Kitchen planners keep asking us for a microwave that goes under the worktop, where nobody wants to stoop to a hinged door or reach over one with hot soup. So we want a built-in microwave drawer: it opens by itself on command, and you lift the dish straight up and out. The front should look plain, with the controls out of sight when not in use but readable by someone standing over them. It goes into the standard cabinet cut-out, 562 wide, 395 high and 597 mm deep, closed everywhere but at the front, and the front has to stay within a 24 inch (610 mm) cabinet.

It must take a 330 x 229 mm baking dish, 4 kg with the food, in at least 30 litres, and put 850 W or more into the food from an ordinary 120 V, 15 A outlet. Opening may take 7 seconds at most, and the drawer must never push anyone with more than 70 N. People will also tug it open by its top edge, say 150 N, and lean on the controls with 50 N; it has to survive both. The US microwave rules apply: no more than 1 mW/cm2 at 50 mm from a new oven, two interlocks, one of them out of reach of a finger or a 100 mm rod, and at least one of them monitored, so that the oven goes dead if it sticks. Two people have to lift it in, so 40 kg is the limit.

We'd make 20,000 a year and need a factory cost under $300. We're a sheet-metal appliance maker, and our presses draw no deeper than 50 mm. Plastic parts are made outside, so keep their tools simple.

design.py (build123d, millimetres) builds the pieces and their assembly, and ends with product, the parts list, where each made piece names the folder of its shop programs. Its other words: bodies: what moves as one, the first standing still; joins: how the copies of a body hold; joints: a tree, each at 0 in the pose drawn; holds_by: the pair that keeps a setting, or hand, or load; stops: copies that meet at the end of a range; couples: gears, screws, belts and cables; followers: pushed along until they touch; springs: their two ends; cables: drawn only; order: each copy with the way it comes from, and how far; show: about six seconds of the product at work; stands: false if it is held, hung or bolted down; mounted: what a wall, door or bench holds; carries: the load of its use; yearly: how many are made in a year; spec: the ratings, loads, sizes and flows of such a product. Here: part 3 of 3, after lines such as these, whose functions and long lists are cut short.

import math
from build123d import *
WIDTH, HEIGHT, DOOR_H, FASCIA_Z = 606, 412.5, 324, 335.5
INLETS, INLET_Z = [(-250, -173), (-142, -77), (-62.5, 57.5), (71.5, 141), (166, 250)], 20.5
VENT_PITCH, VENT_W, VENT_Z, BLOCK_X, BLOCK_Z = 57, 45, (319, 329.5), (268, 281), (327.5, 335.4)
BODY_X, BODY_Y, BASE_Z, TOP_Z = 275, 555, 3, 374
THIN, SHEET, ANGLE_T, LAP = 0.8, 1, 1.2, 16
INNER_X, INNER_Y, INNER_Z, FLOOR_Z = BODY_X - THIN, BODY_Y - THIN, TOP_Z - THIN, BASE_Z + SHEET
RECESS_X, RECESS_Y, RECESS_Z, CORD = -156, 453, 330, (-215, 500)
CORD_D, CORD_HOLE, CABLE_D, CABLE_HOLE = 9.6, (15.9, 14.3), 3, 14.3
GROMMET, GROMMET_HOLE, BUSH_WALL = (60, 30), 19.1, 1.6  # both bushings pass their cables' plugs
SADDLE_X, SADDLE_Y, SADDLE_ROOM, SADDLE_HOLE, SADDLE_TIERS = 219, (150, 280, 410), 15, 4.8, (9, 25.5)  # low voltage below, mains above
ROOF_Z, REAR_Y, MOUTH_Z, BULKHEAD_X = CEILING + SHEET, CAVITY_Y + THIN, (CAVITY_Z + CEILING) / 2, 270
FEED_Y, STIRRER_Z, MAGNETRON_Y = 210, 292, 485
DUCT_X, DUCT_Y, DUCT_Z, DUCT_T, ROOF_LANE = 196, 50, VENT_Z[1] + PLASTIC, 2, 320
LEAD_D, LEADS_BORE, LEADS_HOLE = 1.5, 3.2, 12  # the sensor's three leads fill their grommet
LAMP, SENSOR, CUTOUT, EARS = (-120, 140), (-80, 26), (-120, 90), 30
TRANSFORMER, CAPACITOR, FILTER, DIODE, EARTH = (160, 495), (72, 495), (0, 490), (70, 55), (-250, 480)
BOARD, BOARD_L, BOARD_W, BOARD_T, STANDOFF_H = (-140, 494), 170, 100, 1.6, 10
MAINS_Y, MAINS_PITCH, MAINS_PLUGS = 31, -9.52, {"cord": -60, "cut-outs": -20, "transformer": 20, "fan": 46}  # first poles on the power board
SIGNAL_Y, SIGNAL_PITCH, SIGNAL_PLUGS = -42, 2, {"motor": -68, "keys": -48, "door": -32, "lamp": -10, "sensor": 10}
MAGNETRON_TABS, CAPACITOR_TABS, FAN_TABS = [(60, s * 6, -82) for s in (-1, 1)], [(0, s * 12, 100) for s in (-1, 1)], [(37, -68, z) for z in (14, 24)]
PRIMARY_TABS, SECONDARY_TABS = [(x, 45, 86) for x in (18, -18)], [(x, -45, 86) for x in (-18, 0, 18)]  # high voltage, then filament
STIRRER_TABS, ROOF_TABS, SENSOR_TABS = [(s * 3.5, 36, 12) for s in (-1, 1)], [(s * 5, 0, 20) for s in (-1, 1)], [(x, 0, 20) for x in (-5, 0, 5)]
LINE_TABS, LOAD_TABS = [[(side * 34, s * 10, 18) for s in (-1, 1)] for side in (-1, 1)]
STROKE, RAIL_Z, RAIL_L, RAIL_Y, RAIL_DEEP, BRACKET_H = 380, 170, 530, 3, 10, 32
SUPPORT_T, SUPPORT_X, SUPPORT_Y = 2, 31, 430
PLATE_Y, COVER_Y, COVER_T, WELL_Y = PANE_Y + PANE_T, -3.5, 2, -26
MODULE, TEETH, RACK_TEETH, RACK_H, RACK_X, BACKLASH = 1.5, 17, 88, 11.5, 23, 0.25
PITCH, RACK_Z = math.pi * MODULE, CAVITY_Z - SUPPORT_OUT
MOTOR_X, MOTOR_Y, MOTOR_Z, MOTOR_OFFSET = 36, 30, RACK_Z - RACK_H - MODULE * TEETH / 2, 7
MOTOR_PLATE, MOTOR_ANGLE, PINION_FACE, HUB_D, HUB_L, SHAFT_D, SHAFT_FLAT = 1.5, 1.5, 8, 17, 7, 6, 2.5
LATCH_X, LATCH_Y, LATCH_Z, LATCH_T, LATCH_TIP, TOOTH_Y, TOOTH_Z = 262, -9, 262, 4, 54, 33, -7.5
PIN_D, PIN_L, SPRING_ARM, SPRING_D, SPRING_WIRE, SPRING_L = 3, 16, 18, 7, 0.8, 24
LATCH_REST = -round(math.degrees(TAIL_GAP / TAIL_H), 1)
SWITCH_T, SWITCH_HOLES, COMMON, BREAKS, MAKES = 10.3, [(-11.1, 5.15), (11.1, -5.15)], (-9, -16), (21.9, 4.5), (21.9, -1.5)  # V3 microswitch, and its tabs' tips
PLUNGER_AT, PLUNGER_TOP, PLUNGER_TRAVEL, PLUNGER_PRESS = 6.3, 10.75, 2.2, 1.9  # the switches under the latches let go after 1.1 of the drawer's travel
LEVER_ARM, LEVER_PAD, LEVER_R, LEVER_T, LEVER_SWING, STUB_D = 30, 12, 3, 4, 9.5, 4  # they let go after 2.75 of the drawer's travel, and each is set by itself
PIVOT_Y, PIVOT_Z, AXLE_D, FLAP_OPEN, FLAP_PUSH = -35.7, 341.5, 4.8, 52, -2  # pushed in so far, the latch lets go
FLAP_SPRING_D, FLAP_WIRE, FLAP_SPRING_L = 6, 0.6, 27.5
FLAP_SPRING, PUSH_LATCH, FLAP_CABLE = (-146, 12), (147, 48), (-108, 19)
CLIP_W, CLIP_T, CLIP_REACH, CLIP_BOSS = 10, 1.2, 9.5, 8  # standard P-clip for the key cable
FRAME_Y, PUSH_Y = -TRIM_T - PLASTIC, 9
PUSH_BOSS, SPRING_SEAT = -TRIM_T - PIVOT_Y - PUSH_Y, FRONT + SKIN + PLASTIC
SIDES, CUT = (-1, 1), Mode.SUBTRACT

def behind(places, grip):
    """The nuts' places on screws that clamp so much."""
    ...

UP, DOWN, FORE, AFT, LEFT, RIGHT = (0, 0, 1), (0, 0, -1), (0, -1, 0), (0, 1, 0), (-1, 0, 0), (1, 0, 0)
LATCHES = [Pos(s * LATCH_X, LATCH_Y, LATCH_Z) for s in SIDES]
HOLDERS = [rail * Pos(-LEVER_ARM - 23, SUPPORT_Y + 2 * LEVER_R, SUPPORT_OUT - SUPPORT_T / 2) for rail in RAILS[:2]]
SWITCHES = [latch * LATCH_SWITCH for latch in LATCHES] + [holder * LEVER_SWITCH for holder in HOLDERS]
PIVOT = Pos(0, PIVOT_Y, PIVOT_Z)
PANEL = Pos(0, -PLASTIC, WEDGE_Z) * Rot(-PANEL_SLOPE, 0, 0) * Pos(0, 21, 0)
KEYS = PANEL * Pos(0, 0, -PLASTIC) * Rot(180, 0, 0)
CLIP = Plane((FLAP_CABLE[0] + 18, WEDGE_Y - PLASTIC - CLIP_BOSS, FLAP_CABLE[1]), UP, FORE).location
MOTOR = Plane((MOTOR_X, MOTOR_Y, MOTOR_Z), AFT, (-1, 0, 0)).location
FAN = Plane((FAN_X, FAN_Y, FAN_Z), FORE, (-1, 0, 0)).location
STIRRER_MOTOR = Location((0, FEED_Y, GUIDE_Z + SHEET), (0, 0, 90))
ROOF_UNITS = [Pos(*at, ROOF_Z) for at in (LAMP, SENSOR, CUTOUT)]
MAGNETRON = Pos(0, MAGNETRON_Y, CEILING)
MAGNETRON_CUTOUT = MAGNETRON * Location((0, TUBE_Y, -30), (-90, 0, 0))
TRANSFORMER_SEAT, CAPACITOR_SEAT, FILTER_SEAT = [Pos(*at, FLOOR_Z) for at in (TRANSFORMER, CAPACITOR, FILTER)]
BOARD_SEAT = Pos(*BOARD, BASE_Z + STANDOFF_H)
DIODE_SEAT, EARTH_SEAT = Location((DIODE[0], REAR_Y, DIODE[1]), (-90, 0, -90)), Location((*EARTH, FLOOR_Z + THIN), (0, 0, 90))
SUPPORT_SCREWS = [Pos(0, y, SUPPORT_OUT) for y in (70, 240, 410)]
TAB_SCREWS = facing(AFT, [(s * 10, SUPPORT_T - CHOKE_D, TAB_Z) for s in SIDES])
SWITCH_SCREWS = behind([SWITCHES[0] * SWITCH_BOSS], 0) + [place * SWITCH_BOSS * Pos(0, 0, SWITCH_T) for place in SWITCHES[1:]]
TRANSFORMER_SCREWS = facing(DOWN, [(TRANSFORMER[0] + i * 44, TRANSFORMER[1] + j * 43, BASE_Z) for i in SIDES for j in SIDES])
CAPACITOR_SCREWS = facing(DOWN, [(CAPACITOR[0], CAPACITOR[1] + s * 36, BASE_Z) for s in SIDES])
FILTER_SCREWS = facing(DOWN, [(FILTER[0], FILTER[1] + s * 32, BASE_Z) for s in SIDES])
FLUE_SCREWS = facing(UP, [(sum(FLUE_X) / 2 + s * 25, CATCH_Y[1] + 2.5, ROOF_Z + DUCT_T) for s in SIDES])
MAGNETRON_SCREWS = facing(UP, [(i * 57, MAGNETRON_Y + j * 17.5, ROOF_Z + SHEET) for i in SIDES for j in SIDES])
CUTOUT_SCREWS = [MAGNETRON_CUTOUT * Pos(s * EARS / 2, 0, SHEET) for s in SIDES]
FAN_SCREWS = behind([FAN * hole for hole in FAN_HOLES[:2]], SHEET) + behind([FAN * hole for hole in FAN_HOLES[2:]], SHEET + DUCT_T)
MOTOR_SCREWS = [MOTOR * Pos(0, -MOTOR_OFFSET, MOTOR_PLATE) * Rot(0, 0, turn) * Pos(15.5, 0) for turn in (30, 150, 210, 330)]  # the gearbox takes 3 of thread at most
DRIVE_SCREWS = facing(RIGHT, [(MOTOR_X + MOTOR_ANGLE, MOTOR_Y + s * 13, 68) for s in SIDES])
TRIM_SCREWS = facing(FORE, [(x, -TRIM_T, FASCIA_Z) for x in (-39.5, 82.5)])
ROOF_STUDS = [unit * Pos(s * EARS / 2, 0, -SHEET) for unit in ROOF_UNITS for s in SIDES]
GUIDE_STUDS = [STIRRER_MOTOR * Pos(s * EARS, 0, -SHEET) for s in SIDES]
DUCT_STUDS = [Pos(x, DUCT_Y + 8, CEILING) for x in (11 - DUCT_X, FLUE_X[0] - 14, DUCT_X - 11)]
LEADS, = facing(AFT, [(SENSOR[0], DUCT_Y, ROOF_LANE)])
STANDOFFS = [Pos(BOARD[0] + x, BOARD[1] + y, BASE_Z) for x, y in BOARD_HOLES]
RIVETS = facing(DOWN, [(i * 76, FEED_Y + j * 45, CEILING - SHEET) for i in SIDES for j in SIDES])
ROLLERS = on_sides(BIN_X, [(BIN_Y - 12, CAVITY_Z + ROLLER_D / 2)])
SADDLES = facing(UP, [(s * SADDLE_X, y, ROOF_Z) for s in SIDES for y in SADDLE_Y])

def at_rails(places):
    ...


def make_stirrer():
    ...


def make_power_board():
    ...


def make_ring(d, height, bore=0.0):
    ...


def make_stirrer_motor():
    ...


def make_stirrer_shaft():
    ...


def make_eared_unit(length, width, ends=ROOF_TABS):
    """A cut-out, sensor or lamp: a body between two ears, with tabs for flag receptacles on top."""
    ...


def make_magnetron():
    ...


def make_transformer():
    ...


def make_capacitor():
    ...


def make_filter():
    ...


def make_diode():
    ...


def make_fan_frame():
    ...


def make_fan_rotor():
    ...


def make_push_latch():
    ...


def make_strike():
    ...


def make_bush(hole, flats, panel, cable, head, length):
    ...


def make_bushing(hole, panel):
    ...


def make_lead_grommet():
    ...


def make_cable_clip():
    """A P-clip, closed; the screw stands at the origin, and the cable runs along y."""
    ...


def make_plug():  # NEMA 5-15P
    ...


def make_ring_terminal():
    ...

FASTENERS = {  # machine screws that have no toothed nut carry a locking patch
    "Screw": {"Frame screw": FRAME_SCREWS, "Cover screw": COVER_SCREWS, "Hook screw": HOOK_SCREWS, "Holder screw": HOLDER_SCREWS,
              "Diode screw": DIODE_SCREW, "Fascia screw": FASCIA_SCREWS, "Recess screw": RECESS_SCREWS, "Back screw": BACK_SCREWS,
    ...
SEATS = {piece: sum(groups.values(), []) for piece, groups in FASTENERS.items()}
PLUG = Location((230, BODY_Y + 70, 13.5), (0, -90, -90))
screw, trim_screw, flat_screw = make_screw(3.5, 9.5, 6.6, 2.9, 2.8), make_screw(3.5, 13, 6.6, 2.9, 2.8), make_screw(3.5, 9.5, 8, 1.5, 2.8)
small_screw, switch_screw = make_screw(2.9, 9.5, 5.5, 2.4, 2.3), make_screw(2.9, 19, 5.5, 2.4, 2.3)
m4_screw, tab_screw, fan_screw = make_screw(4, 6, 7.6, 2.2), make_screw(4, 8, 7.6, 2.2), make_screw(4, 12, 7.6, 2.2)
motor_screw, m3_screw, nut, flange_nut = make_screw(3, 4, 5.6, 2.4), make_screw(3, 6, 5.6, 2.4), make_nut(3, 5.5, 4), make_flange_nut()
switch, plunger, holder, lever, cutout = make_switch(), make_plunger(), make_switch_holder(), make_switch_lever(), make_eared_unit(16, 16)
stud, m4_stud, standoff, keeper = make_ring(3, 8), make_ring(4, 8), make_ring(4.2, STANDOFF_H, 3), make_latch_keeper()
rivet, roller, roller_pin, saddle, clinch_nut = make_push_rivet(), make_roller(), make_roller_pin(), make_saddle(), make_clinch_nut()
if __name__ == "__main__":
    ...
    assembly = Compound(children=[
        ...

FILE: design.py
        PIVOT * Location((PUSH_LATCH[0], PUSH_Y, PUSH_LATCH[1]), (90, 0, 0)) * make_push_latch(),  # Push latch-1
        PIVOT * Location((PUSH_LATCH[0], 0, PUSH_LATCH[1]), (-90, 0, 0)) * make_strike(),  # Push latch strike-1
        BOARD_SEAT * make_power_board(),  # Power board-1
        MAGNETRON * make_magnetron(),  # Magnetron-1
        TRANSFORMER_SEAT * make_transformer(),  # Transformer-1
        CAPACITOR_SEAT * make_capacitor(),  # Capacitor-1
        FILTER_SEAT * make_filter(),  # Noise filter-1
        DIODE_SEAT * make_diode(),  # Diode-1

        FAN * make_fan_frame(),  # Fan-1
        FAN * make_fan_rotor(),  # Fan rotor-1
        STIRRER_MOTOR * make_stirrer_motor(),  # Stirrer motor-1
        Pos(0, FEED_Y, STIRRER_Z) * make_stirrer_shaft(),  # Stirrer shaft-1
        Pos(0, FEED_Y, STIRRER_Z) * make_stirrer(),  # Stirrer-1
        ROOF_UNITS[0] * make_eared_unit(20, 30),  # Lamp-1
        ROOF_UNITS[1] * make_eared_unit(18, 14, SENSOR_TABS),  # Humidity sensor-1
        *[place * cutout for place in (ROOF_UNITS[2], MAGNETRON_CUTOUT)],  # Thermal cut-out
        Pos(*CORD, RECESS_Z) * make_bush(*CORD_HOLE, SHEET, CORD_D, 8, 20),  # Cord bush-1
        Location((FLAP_CABLE[0], 0, PIVOT_Z + FLAP_CABLE[1]), (90, 0, 0)) * make_bushing(CABLE_HOLE, SHEET),  # Cable bush-1
        Location((GROMMET[0], REAR_Y, GROMMET[1]), (-90, 0, 0)) * make_bushing(GROMMET_HOLE, THIN),  # Grommet-1
        LEADS * make_lead_grommet(),  # Lead grommet-1
        PIVOT * CLIP * make_cable_clip(),  # Cable clip-1
        *[place * saddle for place in SADDLES],  # Wire saddle
        PLUG * make_plug(),  # Plug-1
        Pos(*EARTH, FLOOR_Z) * make_ring(9, THIN, 4.3),  # Earth washer-1
        EARTH_SEAT * make_ring_terminal(),  # Earth terminal-1
        *[place * m4_stud for place in GUIDE_STUDS + [Pos(*EARTH, BASE_Z)] + DUCT_STUDS],  # M4 stud
        *[place * stud for place in ROOF_STUDS],  # Stud
        *[place * Pos(0, 0, 2 * SHEET) * nut for place in ROOF_STUDS],  # Nut
        *[place * standoff for place in STANDOFFS],  # Standoff
        *[place * Pos(0, 0, STANDOFF_H + BOARD_T) * m3_screw for place in STANDOFFS],  # M3 screw
        *[place * m3_screw for place in CUTOUT_SCREWS],  # M3 screw
        *[place * rivet for place in RIVETS],  # Push rivet
        *[place * motor_screw for place in MOTOR_SCREWS],  # Motor screw
        *[place * switch_screw for place in SWITCH_SCREWS],  # Switch screw
        *[place * trim_screw for place in TRIM_SCREWS + FLUE_SCREWS],  # Trim screw
        *[place * fan_screw for place in FAN_SCREWS],  # Fan screw
        *[place * tab_screw for place in at_rails(TAB_SCREWS)],  # Tab screw
        *[place * clinch_nut for place in behind(DRIVE_SCREWS, MOTOR_ANGLE + MOTOR_PLATE) + behind(at_rails(TAB_SCREWS), SUPPORT_T + SHEET)],  # Clinch nut
        *[place * screw for place in SEATS["Screw"]],  # Screw
        *[place * flat_screw for place in SEATS["Flat screw"]],  # Flat screw
        *[place * small_screw for place in SEATS["Small screw"]],  # Small screw
        *[place * m4_screw for place in SEATS["M4 screw"]],  # M4 screw
        *[place * flange_nut for place in SEATS["Flange nut"]],  # Flange nut
    ])


PAINTED, SILVER = {"material": "steel DC01", "finish": "white paint"}, {"material": "stainless steel 430", "finish": "brushed stainless steel"}
GALVANISED, BLACK = {"material": "galvanised steel DX51D", "finish": "zinc steel"}, {"material": "PC-ABS V0", "finish": "black plastic"}
MADE = {
    "Face plate": PAINTED | {"finish": "#b4b4ba paint"}, "Cavity wrap": PAINTED, "Cavity roof": PAINTED, "Cavity back": PAINTED, "Waveguide": PAINTED,
    "Slide bracket": PAINTED, "Motor angle": PAINTED, "Fan bracket": PAINTED, "Support angle": PAINTED,
    **{name: PAINTED | {"finish": "#707074 paint"} for name in ("Door panel", "Choke ring", "Window screen", "Container")},
    "Base": GALVANISED, "Case": GALVANISED, "Back cover": GALVANISED, "Cord bracket": GALVANISED, "Side angle": GALVANISED, "Motor plate": GALVANISED,
    "Latch keeper": GALVANISED, "Window film": {"material": "PET", "finish": "clear"}, "Roller": {"material": "PPSU", "finish": "black plastic"},
    "Door skin": SILVER, "Fascia skin": SILVER | {"set": True}, "Flap skin": SILVER,
    "Door frame": BLACK, "Fascia frame": BLACK, "Flap housing": BLACK, "Vent trim": BLACK | {"finish": "#96969c plastic"},
    **{name: BLACK | {"material": "PP V0"} for name in ("Nozzle", "Air guide", "Roof duct", "Exhaust duct")},
    "Duct seal": {"material": "foam", "finish": "black foam"},
    "Choke cover": {"material": "PP", "finish": "black plastic"}, "Tray": {"material": "PP", "finish": "white plastic"},
    "Waveguide cover": {"material": "PP", "finish": "white plastic"}, "Stirrer": {"material": "aluminium 5052-H32", "finish": "aluminium"},
    "Rack": {"material": "acetal (POM)", "finish": "white plastic"}, "Switch lever": {"material": "PA6 V0", "finish": "white plastic"},
    **{name: {"material": "sintered steel", "finish": "steel"} for name in ("Pinion", "Clutch hub")},
    "Latch head": {"material": "acetal (POM)", "finish": "black plastic"},
    **{name: {"material": "stainless steel 304", "finish": "stainless steel"} for name in ("Latch spring", "Flap spring")},
    **{name: {"material": "spring steel", "finish": "tin"} for name in ("Door earth spring", "Fascia earth spring")},
    **{name: BLACK | {"material": "PBT-GF30 V0"} for name in ("Left latch hook", "Right latch hook", "Switch holder")},
    "Key board": {"material": "FR4", "finish": "green circuit board"}, "Power board": {"material": "FR4", "finish": "green circuit board"},
}


def bought(name, material, finish, grams, **more):
    return {"bought": name, "material": material, "finish": finish, "grams": grams} | more


def tapped(d, pitch, unit, screws, grip, depth):
    """The threads of a bought unit under these screws."""
    ends = [[(unit.inverse() * place * Pos(0, 0, -z)).position for z in (grip, grip + depth)] for place in screws]
    return [{"male": False, "d": d, "pitch": pitch, "from": start, "to": end} for start, end in ends]


SLIDE, GEAR_MOTOR = "partial-extension ball slide 35 x 530, opens 380, 20 kg", "gear motor 37 mm, 12 V, 60 rpm, 0.5 N m, encoder"
SWITCH, BLOWER = "snap-action microswitch V3, plunger, 16 A 250 V, tabs 4.8", "high-pressure EC axial fan 120 x 120 x 38, 115 V, 9 W, 230 m3/h, 170 Pa"
SYNCHRONOUS, PUSH_PUSH = "synchronous gear motor 120 V, 36 rpm, 4 W, insulating shaft 8 mm", "push-push latch 8 x 29, snap-in, holds 15 N, with strike"
BOUGHT = {
    "Pane": bought("toughened glass 508 x 273.5 x 4, smoked", "glass", "black smoked glass", 1390),
    "Touch glass": bought("toughened glass 272 x 34 x 2, smoked", "glass", "smoked glass", 46),
    "Display": bought("backlit graphic LCD 1.47 inch, 36 x 20 x 2 with its tape, 3.3 V, flex tail of 12 pins", "glass", "#8fb4c8 plastic", 3),
    "Fixed rail": bought(SLIDE, "zinc steel", "zinc steel", 227),
    "Moving rail": bought(SLIDE, "zinc steel", "zinc steel", 170, threads=tapped(4, 0.7, Location(), SUPPORT_SCREWS, SUPPORT_T, 4)),
    "Gear motor": bought(GEAR_MOTOR, "steel", "zinc steel", 170, threads=tapped(3, 0.5, MOTOR, MOTOR_SCREWS, MOTOR_PLATE, 3)),
    "Gear motor shaft": bought(GEAR_MOTOR, "steel", "steel", 7),
    "Switch": bought(SWITCH, "pbt", "black plastic", 6.1), "Switch plunger": bought(SWITCH, "pbt", "red plastic", 0.1),
    "Tolerance ring": bought("tolerance ring 12 x 13.5 x 8, slips at 0.8 N m", "stainless spring steel 301", "stainless steel", 0.5),  # its waves left off
    "Push latch": bought(PUSH_PUSH, "pom", "black plastic", 2), "Push latch strike": bought(PUSH_PUSH, "pom", "black plastic", 0.5),
    "Magnetron": bought("magnetron 2450 MHz, 950 W output, 4 kV, with RF gasket", "steel", "zinc steel", 850,
                        threads=tapped(3, 0.5, MAGNETRON, CUTOUT_SCREWS, SHEET, 7) + tapped(4, 0.7, MAGNETRON, MAGNETRON_SCREWS, 2 * SHEET, 4)),
    "Transformer": bought("high-voltage transformer 120 V to 2370 V and 3.3 V, 1450 VA, class 220, with thermal protector", "steel", "#787864 paint", 4800,
                          threads=tapped(4, 0.7, TRANSFORMER_SEAT, TRANSFORMER_SCREWS, SHEET, 5)),
    "Capacitor": bought("high-voltage capacitor 1 uF 2500 V, with bleeder and foot", "steel", "aluminium", 180,
                        threads=tapped(4, 0.7, CAPACITOR_SEAT, CAPACITOR_SCREWS, SHEET, 5)),
    "Noise filter": bought("mains noise filter 250 V 20 A, chassis mount, tabs 6.3", "steel", "tin", 110, threads=tapped(4, 0.7, FILTER_SEAT, FILTER_SCREWS, SHEET, 5)),
    "Diode": bought("high-voltage diode 12 kV 350 mA, with ring terminal", "epoxy", "black plastic", 4),
    "Fan": bought(BLOWER, "die-cast aluminium", "black paint", 341), "Fan rotor": bought(BLOWER, "pa6", "dark grey plastic", 209),
    "Stirrer motor": bought(SYNCHRONOUS, "zinc steel", "zinc steel", 87), "Stirrer shaft": bought(SYNCHRONOUS, "PPS-GF40", "white plastic", 3),
    "Lamp": bought("LED oven lamp 12 V 1 W", "pbt", "white plastic", 10),
    "Humidity sensor": bought("absolute humidity sensor with amplifier, 5 V, three tabs", "steel", "zinc steel", 6),
    "Thermal cut-out": bought("bimetal thermal cut-out, 150 C, opens when hot, 16 A", "phenolic", "black plastic", 6),
    "Cord bush": bought("snap-in strain relief for SJT 14/3 cord, 5/8 inch hole", "pa6", "black plastic", 3),
    "Cable bush": bought("snap-in nylon bushing, 9/16 inch hole, 7/16 inch bore", "pa6", "black plastic", 0.8),
    "Grommet": bought("snap-in nylon bushing, 3/4 inch hole, 5/8 inch bore", "pa6", "black plastic", 1),
    "Lead grommet": bought("silicone grommet for a 12 mm hole, 12 x 3.2, 2 mm panel", "silicone", "black rubber", 1.1, flexible=True),
    "Cable clip": bought("nylon P-clip 3 mm, 10 wide, M4, black", "pa6", "black plastic", 0.5, flexible=True),
    "Circlip": bought("shaft circlip DIN 471 12 x 1, groove 11.5 x 1.1", "spring steel", "blackened spring steel", 0.5),
    "Wire saddle": bought("snap-in wire saddle, two tiers of 15 x 15, for a 4.8 mm hole", "pa6", "white plastic", 1.3),
    "Roller pin": bought("snap-in shoulder rivet 7 x 5.3, for a 5 mm hole", "PP", "black plastic", 0.4),
    "Plug": bought("earthed 3-pin mains plug NEMA 5-15P, 1.2 m three-core cord SJT 14/3, 15 A", "pvc", "black plastic", 200),
    "Earth terminal": bought("ring terminal for an M4 earth stud, 14 AWG", "copper, tinned", "tin", 0.8),
    "Push rivet": bought("nylon snap rivet 4 x 2", "pa6", "white plastic", 0.2),
    "Flat screw": bought("tapping screw 3.5 x 9.5, flat head 8 x 1.5", "steel", "zinc steel", 1,
                         threads=[{"male": True, "d": 3.5, "pitch": -1.3, "from": (0, 0, 0), "to": (0, 0, -9.5)}]),
    "Flange nut": bought("serrated flange nut M4, class 8, zinc plated", "steel, class 8", "zinc steel", 1.46,
                         threads=[{"male": False, "d": 4, "pitch": 0.7, "from": (0, 0, 0), "to": (0, 0, 4.6)}]),
    **{name: {"bought": size} for name, size in {
        "Screw": "TAPPING 3.5x9.5", "Trim screw": "TAPPING 3.5x13", "Small screw": "TAPPING 2.9x9.5", "Switch screw": "TAPPING 2.9x19",
        "M4 screw": "ISO7380 M4x6", "Tab screw": "ISO7380 M4x8", "Fan screw": "ISO7380 M4x12", "Motor screw": "ISO7045 M3x4", "M3 screw": "ISO7045 M3x6",
        "Set screw": "ISO4026 M3x6", "Latch pin": "ISO2338 3x16", "Stud": "STUD M3x8", "M4 stud": "STUD M4x8", "Nut": "ISO10511 M3",
        "Clinch nut": "CLINCH M4", "Standoff": "STANDOFF M3x10", "Earth washer": "ISO7089 M4"}.items()},
}


def copies(name, *numbers):
    return [f"{name}-{n}" for n in numbers]


def fasteners(group):
    """The copies of one group of screws or nuts."""
    piece = next(piece for piece, groups in FASTENERS.items() if group in groups)
    owners = [name for name, places in FASTENERS[piece].items() for _ in places]
    return copies(piece, *[n for n, name in enumerate(owners, 1) if name == group])


def put(names, way=None, travel=30, **more):
    names = [names if names[0] == "@" or names[-1].isdigit() else names + "-1"] if isinstance(names, str) else names
    return {"put": names} | ({"from": way, "travel": travel} if way else {}) | more


OUTWARD, THROUGH_MOUTH = (LEFT, RIGHT, DOWN), [(0, 0, -40), (0, -280, 0)]
WIRE_SADDLES, TAB_NUTS = copies("Wire saddle", *range(1, 7)), copies("Clinch nut", *range(3, 9))
ROOF_PRESSED = copies("Stud", *range(1, 7)) + copies("M4 stud", 4, 5, 6)
WELDS = [  # all are spot welds, 25 apart round the cavity
    *[("Cavity wrap-1", other) for other in ("Face plate-1", "Cavity roof-1", "Cavity back-1", "Motor angle-1", *copies("Slide bracket", 1, 2, 3))],
    *[("Cavity roof-1", other) for other in ("Face plate-1", "Cavity back-1", "Waveguide-1")],
    ("Cavity back-1", "Fan bracket-1"), ("Cavity roof-1", "Fan bracket-1"), *[("Door panel-1", other) for other in ("Choke ring-1", "Window screen-1", "Container-1")]]
BONDS = [  # an elastic adhesive, drawn without its thickness
    ("Door skin-1", "Door frame-1"), ("Pane-1", "Door frame-1"), *[(name, "Flap housing-1") for name in ("Flap skin-1", "Touch glass-1", "Key board-1")],
    ("Window film-1", "Window screen-1"), ("Duct seal-1", "Cavity roof-1")]
PRESSED = [  # all are self-clinching: the sheet flows into a groove
    *[(name, "Cavity roof-1") for name in ROOF_PRESSED], *[(name, "Waveguide-1") for name in copies("M4 stud", 1, 2)],
    *[(name, "Base-1") for name in copies("Standoff", *range(1, 7)) + ["M4 stud-3"]], *[(name, "Motor plate-1") for name in copies("Clinch nut", 1, 2)],
    *[(name, "Door panel-1") for name in TAB_NUTS]]
SNAPPED = [
    *[(name, "Cavity roof-1") for name in copies("Push rivet", 1, 2, 3, 4)], *[(name, "Cavity wrap-1") for name in WIRE_SADDLES],
    *[(name, "Container-1") for name in copies("Roller pin", 1, 2)],
    ("Cord bush-1", "Cord bracket-1"), ("Cable bush-1", "Face plate-1"), ("Grommet-1", "Cavity back-1"), ("Push latch-1", "Fascia frame-1"),
    ("Lead grommet-1", "Exhaust duct-1"), ("Circlip-1", "Clutch hub-1")]

ORDER = [
    put("Cavity wrap"), *[put(f"Slide bracket-{n}", way) for n, way in enumerate(OUTWARD, 1)], put("Motor angle", DOWN),
    {"group": "roof", "steps": [
        put("Cavity roof"), put(ROOF_PRESSED, DOWN),
        {"group": "guide", "steps": [put("Waveguide"), put(copies("M4 stud", 1, 2), DOWN)]}, put("@guide", UP)]},

    {"group": "back", "steps": [put("Cavity back"), put("Fan bracket", AFT)]},
    put("@roof", UP), put("@back", AFT, 130), put("Face plate", FORE, 40),  # the welded body is painted here, with its threads and earth faces masked
    put(WIRE_SADDLES, UP), put("Grommet", AFT),
    put(["Stirrer motor-1", "Stirrer shaft-1"], UP, 50), put(["Lamp-1", "Humidity sensor-1", "Thermal cut-out-1"], UP),
    put(copies("Nut", *range(1, 7)) + fasteners("Stirrer nut"), UP),
    put("Stirrer", path=THROUGH_MOUTH), put(fasteners("Stirrer screw"), path=THROUGH_MOUTH),
    put("Waveguide cover", path=THROUGH_MOUTH), put(copies("Push rivet", 1, 2, 3, 4), path=THROUGH_MOUTH),
    put(["Fan-1", "Fan rotor-1"], AFT, 140), put(copies("Fan screw", 1, 2), RIGHT, 20),
    put(fasteners("Fan nut")[:1], path=[(-7, 0, 0), (0, 0, -30), (0, 140, 0)]), put(fasteners("Fan nut")[1:2], path=[(-7, 0, 0), (0, 8, 3), (0, 0, 40)]),
    {"group": "magnetron", "steps": [put("Magnetron"), put("Thermal cut-out-2", AFT), put(copies("M3 screw", 7, 8), AFT)]},
    put("@magnetron", path=[(0, 0, -35), (0, 130, 0)]), put(fasteners("Magnetron screw"), UP),
    put("Nozzle", AFT, 130), put(copies("Fan screw", 3, 4), RIGHT, 20), put(fasteners("Fan nut")[2:], path=[(-7, 0, 0), (0, 30, 0)]),
    put("Diode", AFT), put(fasteners("Diode screw"), AFT),
    *[step for n, way in enumerate(OUTWARD) for step in (
        put([f"Fixed rail-{n + 1}", f"Moving rail-{n + 1}"], AFT, 540), put(fasteners("Slide screw")[3 * n:3 * n + 3], way))],
    put("Duct seal", path=[(0, 0, 25), (0, 60, 0), (0, 0, 70)]), put("Exhaust duct", path=[(0, 0, 25), (0, 60, 0), (0, 0, 70)]), put(fasteners("Duct nut"), UP),
    put("Lead grommet", AFT), put(["Vent trim-1", "Cable bush-1"], FORE), put(copies("Trim screw", 1, 2), FORE),
    put("Air guide", path=[(0, 0, -8), (0, 130, 0)]), put(fasteners("Hanger screw"), UP),
    put("Roof duct", path=[(0, 8, 0), (0, 0, 60)]), put(copies("Trim screw", 3, 4), UP),
    {"group": "fascia", "steps": [
        put("Fascia frame"), put("Push latch", FORE), put(["Flap spring-1", "Fascia earth spring-1"], FORE, 45),
        {"group": "flap", "steps": [
            put("Flap housing"), put("Push latch strike", FORE),
            {"group": "keys", "steps": [put("Key board"), put("Display", Plane(PANEL).z_dir)]},
            put("@keys", FORE, 50), put("Cable clip", FORE), put(fasteners("Clip screw"), FORE), put("Touch glass", Plane(PANEL).z_dir), put("Flap skin", FORE)]},
        put("@flap", FORE, 50), put("Fascia skin", FORE, 50), put(fasteners("Skin screw"), DOWN)]},
    put("@fascia", FORE), put(fasteners("Fascia screw"), AFT, 15),
    {"group": "drawer", "steps": [
        put("Door panel"), put(TAB_NUTS, FORE), put("Choke ring", AFT), put("Window screen", FORE), put("Container", AFT),  # painted here, with the earth faces masked
        put("Window film", path=[(0, 20, 0), (0, 0, 200)]),
        *[put(f"{name}-{n}", way) for n, way in enumerate(OUTWARD[:2], 1) for name in ("Roller", "Roller pin")],
        {"group": "door", "steps": [
            put("Door frame"), put(copies("Latch spring", 1, 2), AFT, 40),
            *[step for n in (1, 2) for step in (
                {"group": f"head {n}", "steps": [put(f"Latch head-{n}"), put(f"Latch pin-{n}", RIGHT)]}, put(f"@head {n}", AFT))],
            put(copies("Latch keeper", 1, 2), path=[(0, 20, 0), (0, 0, -3.5), (0, 50, 0)]), put(fasteners("Keeper screw"), AFT)]},
        put("@door", FORE, 70), put(fasteners("Frame screw"), AFT),
        {"group": "rack", "steps": [put("Support angle-3"), put("Rack", DOWN), put(fasteners("Rack screw"), UP)]},
        put(copies("Support angle", 1, 2), AFT), put("@rack", AFT), put("Choke cover", AFT, 470), put(fasteners("Cover screw"), AFT),
        put("Tray", UP, 110), put(["Pane-1", "Door earth spring-1"], FORE), put("Door skin", FORE, 45),
        put(copies("Tab screw", *range(1, 7)), AFT)]},  # run in loosely; they are tightened with the drawer out on its slides
    put("@drawer", FORE, 440), *[put(fasteners("Rail screw")[3 * n:3 * n + 3], way) for n, way in enumerate(OUTWARD)],
    {"group": "drive", "steps": [
        put("Motor plate"), put(copies("Clinch nut", 1, 2), LEFT), put(["Gear motor-1", "Gear motor shaft-1"], RIGHT), put(copies("Motor screw", 1, 2, 3, 4), LEFT),
        {"group": "clutch", "steps": [put("Clutch hub"), put("Tolerance ring", RIGHT), put("Pinion", RIGHT), put("Circlip", RIGHT)]}, put("@clutch", LEFT), put("Set screw", DOWN)]},
    put("@drive", path=[(0, 0, -3.2), (0, 12, 0), (0, 0, -80)]), put(fasteners("Drive screw"), path=[(85, 0, 0), (0, 20, 0), (0, 0, -80)]),
    *[step for n, (name, way) in enumerate((("Left", LEFT), ("Right", RIGHT)), 1) for step in (
        {"group": name, "steps": [
            put(f"{name} latch hook"), put([f"Switch-{n}", f"Switch plunger-{n}"], way), put(f"Switch screw-{n}", way)]},
        put("@" + name, path=[(0, 0, -6), (0, 80, 0), Vector(way) * 40]), put(fasteners("Hook screw")[2 * n - 2:2 * n], way),
        {"group": f"holder {n}", "steps": [
            put(f"Switch holder-{n}"), put([f"Switch-{n + 2}", f"Switch plunger-{n + 2}"], way), put(f"Switch screw-{n + 2}", way), put(f"Switch lever-{n}", way)]},
        put(f"@holder {n}", AFT, 130), put(fasteners("Holder screw")[2 * n - 2:2 * n], way))],
    {"group": "base", "steps": [
        put("Base"), put(copies("Standoff", *range(1, 7)) + ["M4 stud-3"], DOWN),
        put(["Transformer-1", "Capacitor-1", "Noise filter-1", "Power board-1", "Earth washer-1"], UP),
        put(fasteners("Foot screw"), DOWN), put(copies("M3 screw", *range(1, 7)), UP), put("Earth terminal", UP), put(fasteners("Earth nut"), UP)]},
    put("@base", DOWN, 110), put(fasteners("Base screw"), DOWN),
    {"group": "cover", "steps": [put("Back cover"), put("Cord bracket", FORE), put(fasteners("Recess screw"), AFT), put("Cord bush", UP), put("Plug", AFT)]},
    put("@cover", AFT, 120), put(fasteners("Back screw"), AFT), put("Side angle-1", LEFT), put("Side angle-2", RIGHT), put("Case", AFT, 560),
    *[put([name for name, place in zip(fasteners("Case screw"), FASTENERS["Screw"]["Case screw"]) if Plane(place).z_dir == Vector(way)], way) for way in (LEFT, RIGHT, UP)],
]


def tips(unit, points):
    return [(unit * Pos(point)).position for point in points]


def leg(start, **moves):
    """The corners of a wire that leaves this point along one axis after another."""
    corners = [Vector(start)]
    for axis, value in moves.items():
        corners.append(Vector([value if name == axis[0] else old for name, old in zip("xyz", corners[-1])]))
    return corners


def wire(d, colour, first, second):
    """A wire of two legs, which meet in a straight run; its corners are rounded."""
    corners, through = first + second[::-1], []
    for n, (a, b) in enumerate(zip(corners, corners[1:])):
        way, bend = (b - a).normalized(), min(3 * d, (b - a).length / 3)
        through += [["frame", a + way * bend * (n > 0), way], ["frame", b - way * bend * (n < len(corners) - 2), way]]
    return {"d": d, "finish": colour + " plastic", "through": through}


def loom(d, colour, lane, n, rear, front):
    """A wire that rises behind the cavity and runs forward through one tier of the saddles, as the nth of its bundle."""
    across, up = 3.3 * (n % 4 - 1.5), 3.3 * (n // 4 - 0.5)
    x, y, z = Vector(lane) + (across, up, up)
    return wire(d, colour, rear + leg(rear[-1], x=x, y=y, z=z)[1:], front + leg(front[-1], z=z, x=x)[1:])


def terminal(name, n, **moves):
    """The leg from a mains terminal, whose mouth looks to the rear."""
    mouth, = tips(BOARD_SEAT, [(MAINS_PLUGS[name] + n * MAINS_PITCH, MAINS_Y + 7, BOARD_T + 5)])
    return leg(mouth, y0=mouth.Y + 12, z0=55, y1=MAINS_LANE, **moves)


def socket(name, n, **moves):
    return leg(*tips(BOARD_SEAT, [(SIGNAL_PLUGS[name] + n * SIGNAL_PITCH, SIGNAL_Y, BOARD_T + 3)]), **moves)


# The wiring, and the lanes that it runs in
MAINS_LANE, REAR_Z, SIDE_Z, CABLE_Z = 540, 135, 213, PIVOT_Z + FLAP_CABLE[1]
SIGNALS, LEFT_MAINS, RIGHT_MAINS = (-SADDLE_X, 445, ROOF_Z + SADDLE_TIERS[0]), *[(s * SADDLE_X, 470, ROOF_Z + SADDLE_TIERS[1]) for s in SIDES]
SENSING, FIRST, SECOND, SHORTING = [tips(place, [(*tip, SWITCH_T / 2) for tip in (COMMON, BREAKS, MAKES)]) for place in SWITCHES]
LAMP_ENDS, ROOF_CUT, TUBE_CUT = [tips(unit, ROOF_TABS) for unit in (ROOF_UNITS[0], ROOF_UNITS[2], MAGNETRON_CUTOUT)]
PRIMARY, SECONDARY = tips(TRANSFORMER_SEAT, PRIMARY_TABS), tips(TRANSFORMER_SEAT, SECONDARY_TABS)
CAN, TUBE, CORD_END = tips(CAPACITOR_SEAT, CAPACITOR_TABS), tips(MAGNETRON, MAGNETRON_TABS), (*CORD, RECESS_Z - 6)
BUNDLE = [Vector(SENSOR[0], DUCT_Y - 12, ROOF_LANE) + Vector(0, 0, (LEADS_BORE - LEAD_D) / 2).rotate(Axis.Y, turn) for turn in (-120, 0, 120)]
KEY_CABLE = loom(CABLE_D, "grey", SIGNALS, 7, socket("keys", 0, z=60), leg((FLAP_CABLE[0], 25, CABLE_Z), y=60, x0=-60, y2=110, x=-190))  # with a loop of slack
GRIPPED = tips(PIVOT * CLIP, [(-CLIP_REACH, s * CLIP_W / 2, CABLE_D / 2 + CLIP_T) for s in (1, -1)])
KEY_CABLE["through"] += [["frame", (FLAP_CABLE[0], FRAME_Y, CABLE_Z), FORE], *[["flap", point, RIGHT] for point in GRIPPED],  # loose in its bushing, fast in the clip
                         ["flap", GRIPPED[1] + (11, -3, 10), UP], ["flap", GRIPPED[1] + (0, -7, 20), LEFT], ["flap", GRIPPED[0] + (-4, -9, 21), LEFT],  # slack before the plug
                         ["flap", *tips(PIVOT * KEYS, [(FLAP_CABLE[0], 0, BOARD_T + 2)]), Plane(PANEL).z_dir]]
CABLES = [
    # The cord and its three cores; live and neutral pass the noise filter
    wire(CORD_D, "black", leg(*tips(PLUG, [(0, 0, 46)]), x=CORD[0]), leg(CORD_END, z=TOP_Z - 12, y=BODY_Y + 35)),
    *[cable for n, colour in enumerate(("black", "white")) for cable in (
        wire(3.2, colour, leg(CORD_END, z=250, y=522 + 4 * n, z2=112), leg(tips(FILTER_SEAT, LINE_TABS)[n], x=-46, z=112, y=522 + 4 * n)),
        wire(3.2, colour, leg(tips(FILTER_SEAT, LOAD_TABS)[n], x=44 + 4 * n, z=80 + 4 * n, y=MAINS_LANE), terminal("cord", n, z=80 + 4 * n)))],
    wire(3.2, "green", leg(CORD_END, z=250), leg(*tips(EARTH_SEAT, [(18.3, 0, 2)]), y=510, x=-238, z=200)),
    # From the fuse through both cut-outs to the relays
    loom(3.2, "brown", LEFT_MAINS, 0, terminal("cut-outs", 1), leg(ROOF_CUT[0], z=ROOF_LANE, x=-170)),
    loom(3.2, "brown", LEFT_MAINS, 1, leg(TUBE_CUT[0], y=BODY_Y - 5, z=300, x=-120, y2=480), leg(ROOF_CUT[1], z=ROOF_LANE + 4, y=100, x=-170)),
    wire(3.2, "brown", leg(TUBE_CUT[1], y=BODY_Y - 5, z=REAR_Z + 12), terminal("cut-outs", 0, z=REAR_Z + 12)),
    # From the cook relay through the first interlock, the primary and the second interlock; the monitor switch shorts the line behind the first
    loom(3.2, "red", RIGHT_MAINS, 0, terminal("transformer", 1, z=REAR_Z), leg(FIRST[0], z=SIDE_Z, y=115)),
    loom(3.2, "red", RIGHT_MAINS, 1, leg(PRIMARY[0], z=REAR_Z - 8), leg(FIRST[2], y=110)),
    wire(3.2, "white", leg(PRIMARY[1], z=REAR_Z + 4), leg(SECOND[2], z=95, y=MAINS_LANE, z2=REAR_Z + 4)),
    wire(3.2, "white", terminal("transformer", 0, z=REAR_Z - 12), leg(SECOND[0], y=MAINS_LANE - 10, x=-230, z=REAR_Z - 12, y2=MAINS_LANE)),
    wire(3.2, "red", leg(PRIMARY[0], z=REAR_Z - 16, x=238, z2=245), leg(SHORTING[1], z=245, y=MAINS_LANE)),
    wire(3.2, "white", terminal("transformer", 0, z=REAR_Z - 4), leg(SHORTING[0], y=MAINS_LANE, z=REAR_Z - 4)),
    # The voltage doubler and the filament
    wire(4, "red", leg(SECONDARY[0], z=112), leg(CAN[1], z=112)),
    wire(4, "red", leg(*tips(DIODE_SEAT, [(34, 0, 13.75)]), z=112), leg(CAN[0], z=112)), wire(4, "red", leg(CAN[0], z=TUBE[0].Z), leg(TUBE[0])),
    *[wire(4, "red", leg(SECONDARY[n + 1], z=150 + 6 * n), leg(TUBE[n], x=82 + 6 * n, z=150 + 6 * n)) for n in (0, 1)],
    # Two leads each for fan, stirrer, lamp and door sensing switch, and three for the humidity sensor
    *[cable for n, colour in enumerate(("white", "yellow")) for cable in (
        wire(2, colour, terminal("fan", n, z=100), leg(tips(FAN, FAN_TABS)[n], z=100)),
        loom(2, colour, LEFT_MAINS, 4 + n, terminal("fan", n, z=62 + 3 * n), leg(tips(STIRRER_MOTOR, STIRRER_TABS)[n], x=-170)),
        loom(1.5, "orange", SIGNALS, n, socket("lamp", n, z=66 + 2 * n), leg(LAMP_ENDS[n], z=ROOF_LANE + 2 * n, x=-190 + 2 * n)),
        loom(1.5, "grey", SIGNALS, 2 + n, socket("door", n, z=70 + 2 * n), leg(SENSING[2], y=94) if n else leg(SENSING[0], z=SIDE_Z, y=90)))],
    *[loom(LEAD_D, "blue", SIGNALS, 4 + n, socket("sensor", n, z=74 + 2 * n), leg(tip, z=ROOF_LANE) + leg(lead, y=60 + 2 * n, x=-190))
      for n, (tip, lead) in enumerate(zip(tips(ROOF_UNITS[1], SENSOR_TABS), BUNDLE))],
    # The drive's six cores, which lie on the base clear of the rack, and the key board's four
    wire(4.5, "grey", socket("motor", 1, z=GROMMET[1], y=438, x=GROMMET[0], y2=400), leg(*tips(MOTOR, [(0, -MOTOR_OFFSET, -68)]), x=125, z=8, y=370)), KEY_CABLE,
]

product = {
    "name": "Built-in microwave drawer", "yearly": 20000,
    "pieces": {name: {"folder": name.lower().replace(" ", "_")} | kind for name, kind in MADE.items()} | BOUGHT,
    "bodies": {
        "frame": [],
        "drawer": [name + "-1" for name in ("Door skin", "Door frame", "Pane", "Door panel", "Choke ring", "Window screen", "Window film", "Choke cover", "Container", "Tray", "Rack")]
        + copies("Support angle", 1, 2, 3) + copies("Moving rail", 1, 2, 3) + copies("Tab screw", *range(1, 7)) + TAB_NUTS + ["Door earth spring-1"]
        + [copy for name in ("Latch spring", "Latch pin", "Latch keeper", "Roller pin") for copy in copies(name, 1, 2)]
        + [name for group in ("Rail screw", "Keeper screw", "Frame screw", "Cover screw", "Rack screw") for name in fasteners(group)],
        "flap": [name + "-1" for name in ("Flap housing", "Flap skin", "Touch glass", "Key board", "Display", "Push latch strike", "Cable clip")] + fasteners("Clip screw"),
        "pinion": ["Pinion-1", "Tolerance ring-1", "Clutch hub-1", "Circlip-1", "Set screw-1", "Gear motor shaft-1"],
        "fan": ["Fan rotor-1"], "stirrer": ["Stirrer-1", "Stirrer shaft-1", *fasteners("Stirrer screw")],
        **{f"{body} {n}": [f"{piece}-{n}"] for body, piece in (("latch", "Latch head"), ("lever", "Switch lever"), ("roller", "Roller")) for n in (1, 2)},
        **{f"plunger {n}": [f"Switch plunger-{n}"] for n in (1, 2, 3, 4)}},
    "joins": [[*pair, kind] for kind, pairs in (("weld", WELDS), ("glue", BONDS), ("press", PRESSED), ("snap", SNAPPED)) for pair in pairs] + [
        ["Display-1", "Key board-1", "solder"], ["Tray-1", "Container-1", "rests"],
        *[["Tolerance ring-1", other, "press"] for other in ("Clutch hub-1", "Pinion-1")]],
    "joints": [
        {"name": "drawer", "type": "slide", "on": "frame", "moves": "drawer", "at": (0, RAIL_Y, RAIL_Z), "axis": FORE, "range": (0, STROKE)},  # the slides' own stops end it
        {"name": "pinion", "type": "hinge", "on": "frame", "moves": "pinion", "at": MOTOR.position, "axis": RIGHT, "range": (0, STROKE / (PITCH * TEETH / 360))},
        {"name": "flap", "type": "hinge", "on": "frame", "moves": "flap", "at": PIVOT.position, "axis": RIGHT, "range": (FLAP_PUSH, FLAP_OPEN),
         "holds_by": ["Push latch-1", "Push latch strike-1"]},
        {"name": "fan", "type": "hinge", "on": "frame", "moves": "fan", "at": FAN.position, "axis": RIGHT},
        {"name": "stirrer", "type": "hinge", "on": "frame", "moves": "stirrer", "at": STIRRER_MOTOR.position, "axis": UP},
        *[joint for n, (latch, holder, roller) in enumerate(zip(LATCHES, HOLDERS, ROLLERS), 1) for joint in (
            {"name": f"latch {n}", "type": "hinge", "on": "drawer", "moves": f"latch {n}", "at": latch.position, "axis": RIGHT, "range": (LATCH_REST, 12)},
            {"name": f"roller {n}", "type": "hinge", "on": "drawer", "moves": f"roller {n}", "at": roller.position, "axis": RIGHT},
            {"name": f"lever {n}", "type": "hinge", "on": "frame", "moves": f"lever {n}", "at": holder.position, "axis": -Plane(holder).z_dir,
             "range": (math.degrees((PLUNGER_PRESS - PLUNGER_TRAVEL) / LEVER_PAD), LEVER_SWING)})],
        *[{"name": f"plunger {n}", "type": "slide", "on": "frame", "moves": f"plunger {n}", "at": (place * Pos(PLUNGER_AT, PLUNGER_TOP, SWITCH_T / 2)).position,
           "axis": Plane(place).y_dir, "range": (PLUNGER_PRESS - PLUNGER_TRAVEL, PLUNGER_PRESS)} for n, place in enumerate(SWITCHES, 1)]],
    "stops": [{"joint": "drawer", "at": 0, "between": ["Door panel-1", "Face plate-1"]},
              {"joint": "flap", "at": FLAP_OPEN, "between": ["Flap housing-1", "Fascia frame-1"]},
              {"joint": "flap", "at": FLAP_PUSH, "between": ["Push latch strike-1", "Push latch-1"]},
              *[{"joint": f"latch {n}", "at": LATCH_REST, "between": [f"Latch head-{n}", f"Latch keeper-{n}"]} for n in (1, 2)]],
    "couples": [{"follows": "drawer", "drive": "pinion", "ratio": PITCH * TEETH / 360, "between": ["Rack-1", "Pinion-1"]}],
    "followers": [{"joint": "latch 1", "between": ["Latch head-1", "Left latch hook-1"], "toward": -1},
                  {"joint": "latch 2", "between": ["Latch head-2", "Right latch hook-1"], "toward": -1},
                  *[{"joint": f"lever {n}", "between": [f"Switch lever-{n}", f"Support angle-{n}"], "toward": 1} for n in (1, 2)],
                  *[{"joint": f"plunger {n}", "between": [f"Switch plunger-{n}", other], "toward": 1}
                    for n, other in enumerate(copies("Latch head", 1, 2) + copies("Switch lever", 1, 2), 1)]],

    "springs": [*[{"copy": f"Latch spring-{n}", "from": ["drawer", (s * LATCH_X, SPRING_SEAT, LATCH_Z + SPRING_ARM)],
                   "to": [f"latch {n}", (s * LATCH_X, SPRING_SEAT + SPRING_L, LATCH_Z + SPRING_ARM)]} for n, s in enumerate(SIDES, 1)],
                {"copy": "Flap spring-1", "from": ["frame", (FLAP_SPRING[0], FRAME_Y, PIVOT_Z + FLAP_SPRING[1])],
                 "to": ["flap", (FLAP_SPRING[0], FRAME_Y - FLAP_SPRING_L, PIVOT_Z + FLAP_SPRING[1])]}],
    "cables": CABLES, "order": ORDER,
    "show": [{"move": {"flap": FLAP_OPEN}, "seconds": 1}, {"move": {"pinion": 1700}, "seconds": 2}, {"move": {"pinion": 0}, "seconds": 2},
             {"light": True, "move": {"fan": 1440, "stirrer": 360}, "seconds": 1.5, "steady": True}],
    "carries": [{"on": ["Tray-1"], "newtons": 50}],
    "stands": False, "mounted": ["Base-1", "Side angle-1", "Side angle-2"],  # it lies on the cabinet's shelf, and four screws keep it from tipping
    "spec": {"size": [WIDTH, None, HEIGHT], "grams": 34000, "volts": 120, "watts": 1500,
             "flows": [{"of": "air", "in": (sum(INLETS[3]) / 2, PLATE_Y + 1, INLET_Z + 4), "out": (37, 5, sum(VENT_Z) / 2)}],
             "work": [{"drive": "pinion", "by": "motor", "out": "drawer", "travel": STROKE, "newtons": 31, "rated": 500}]},
}
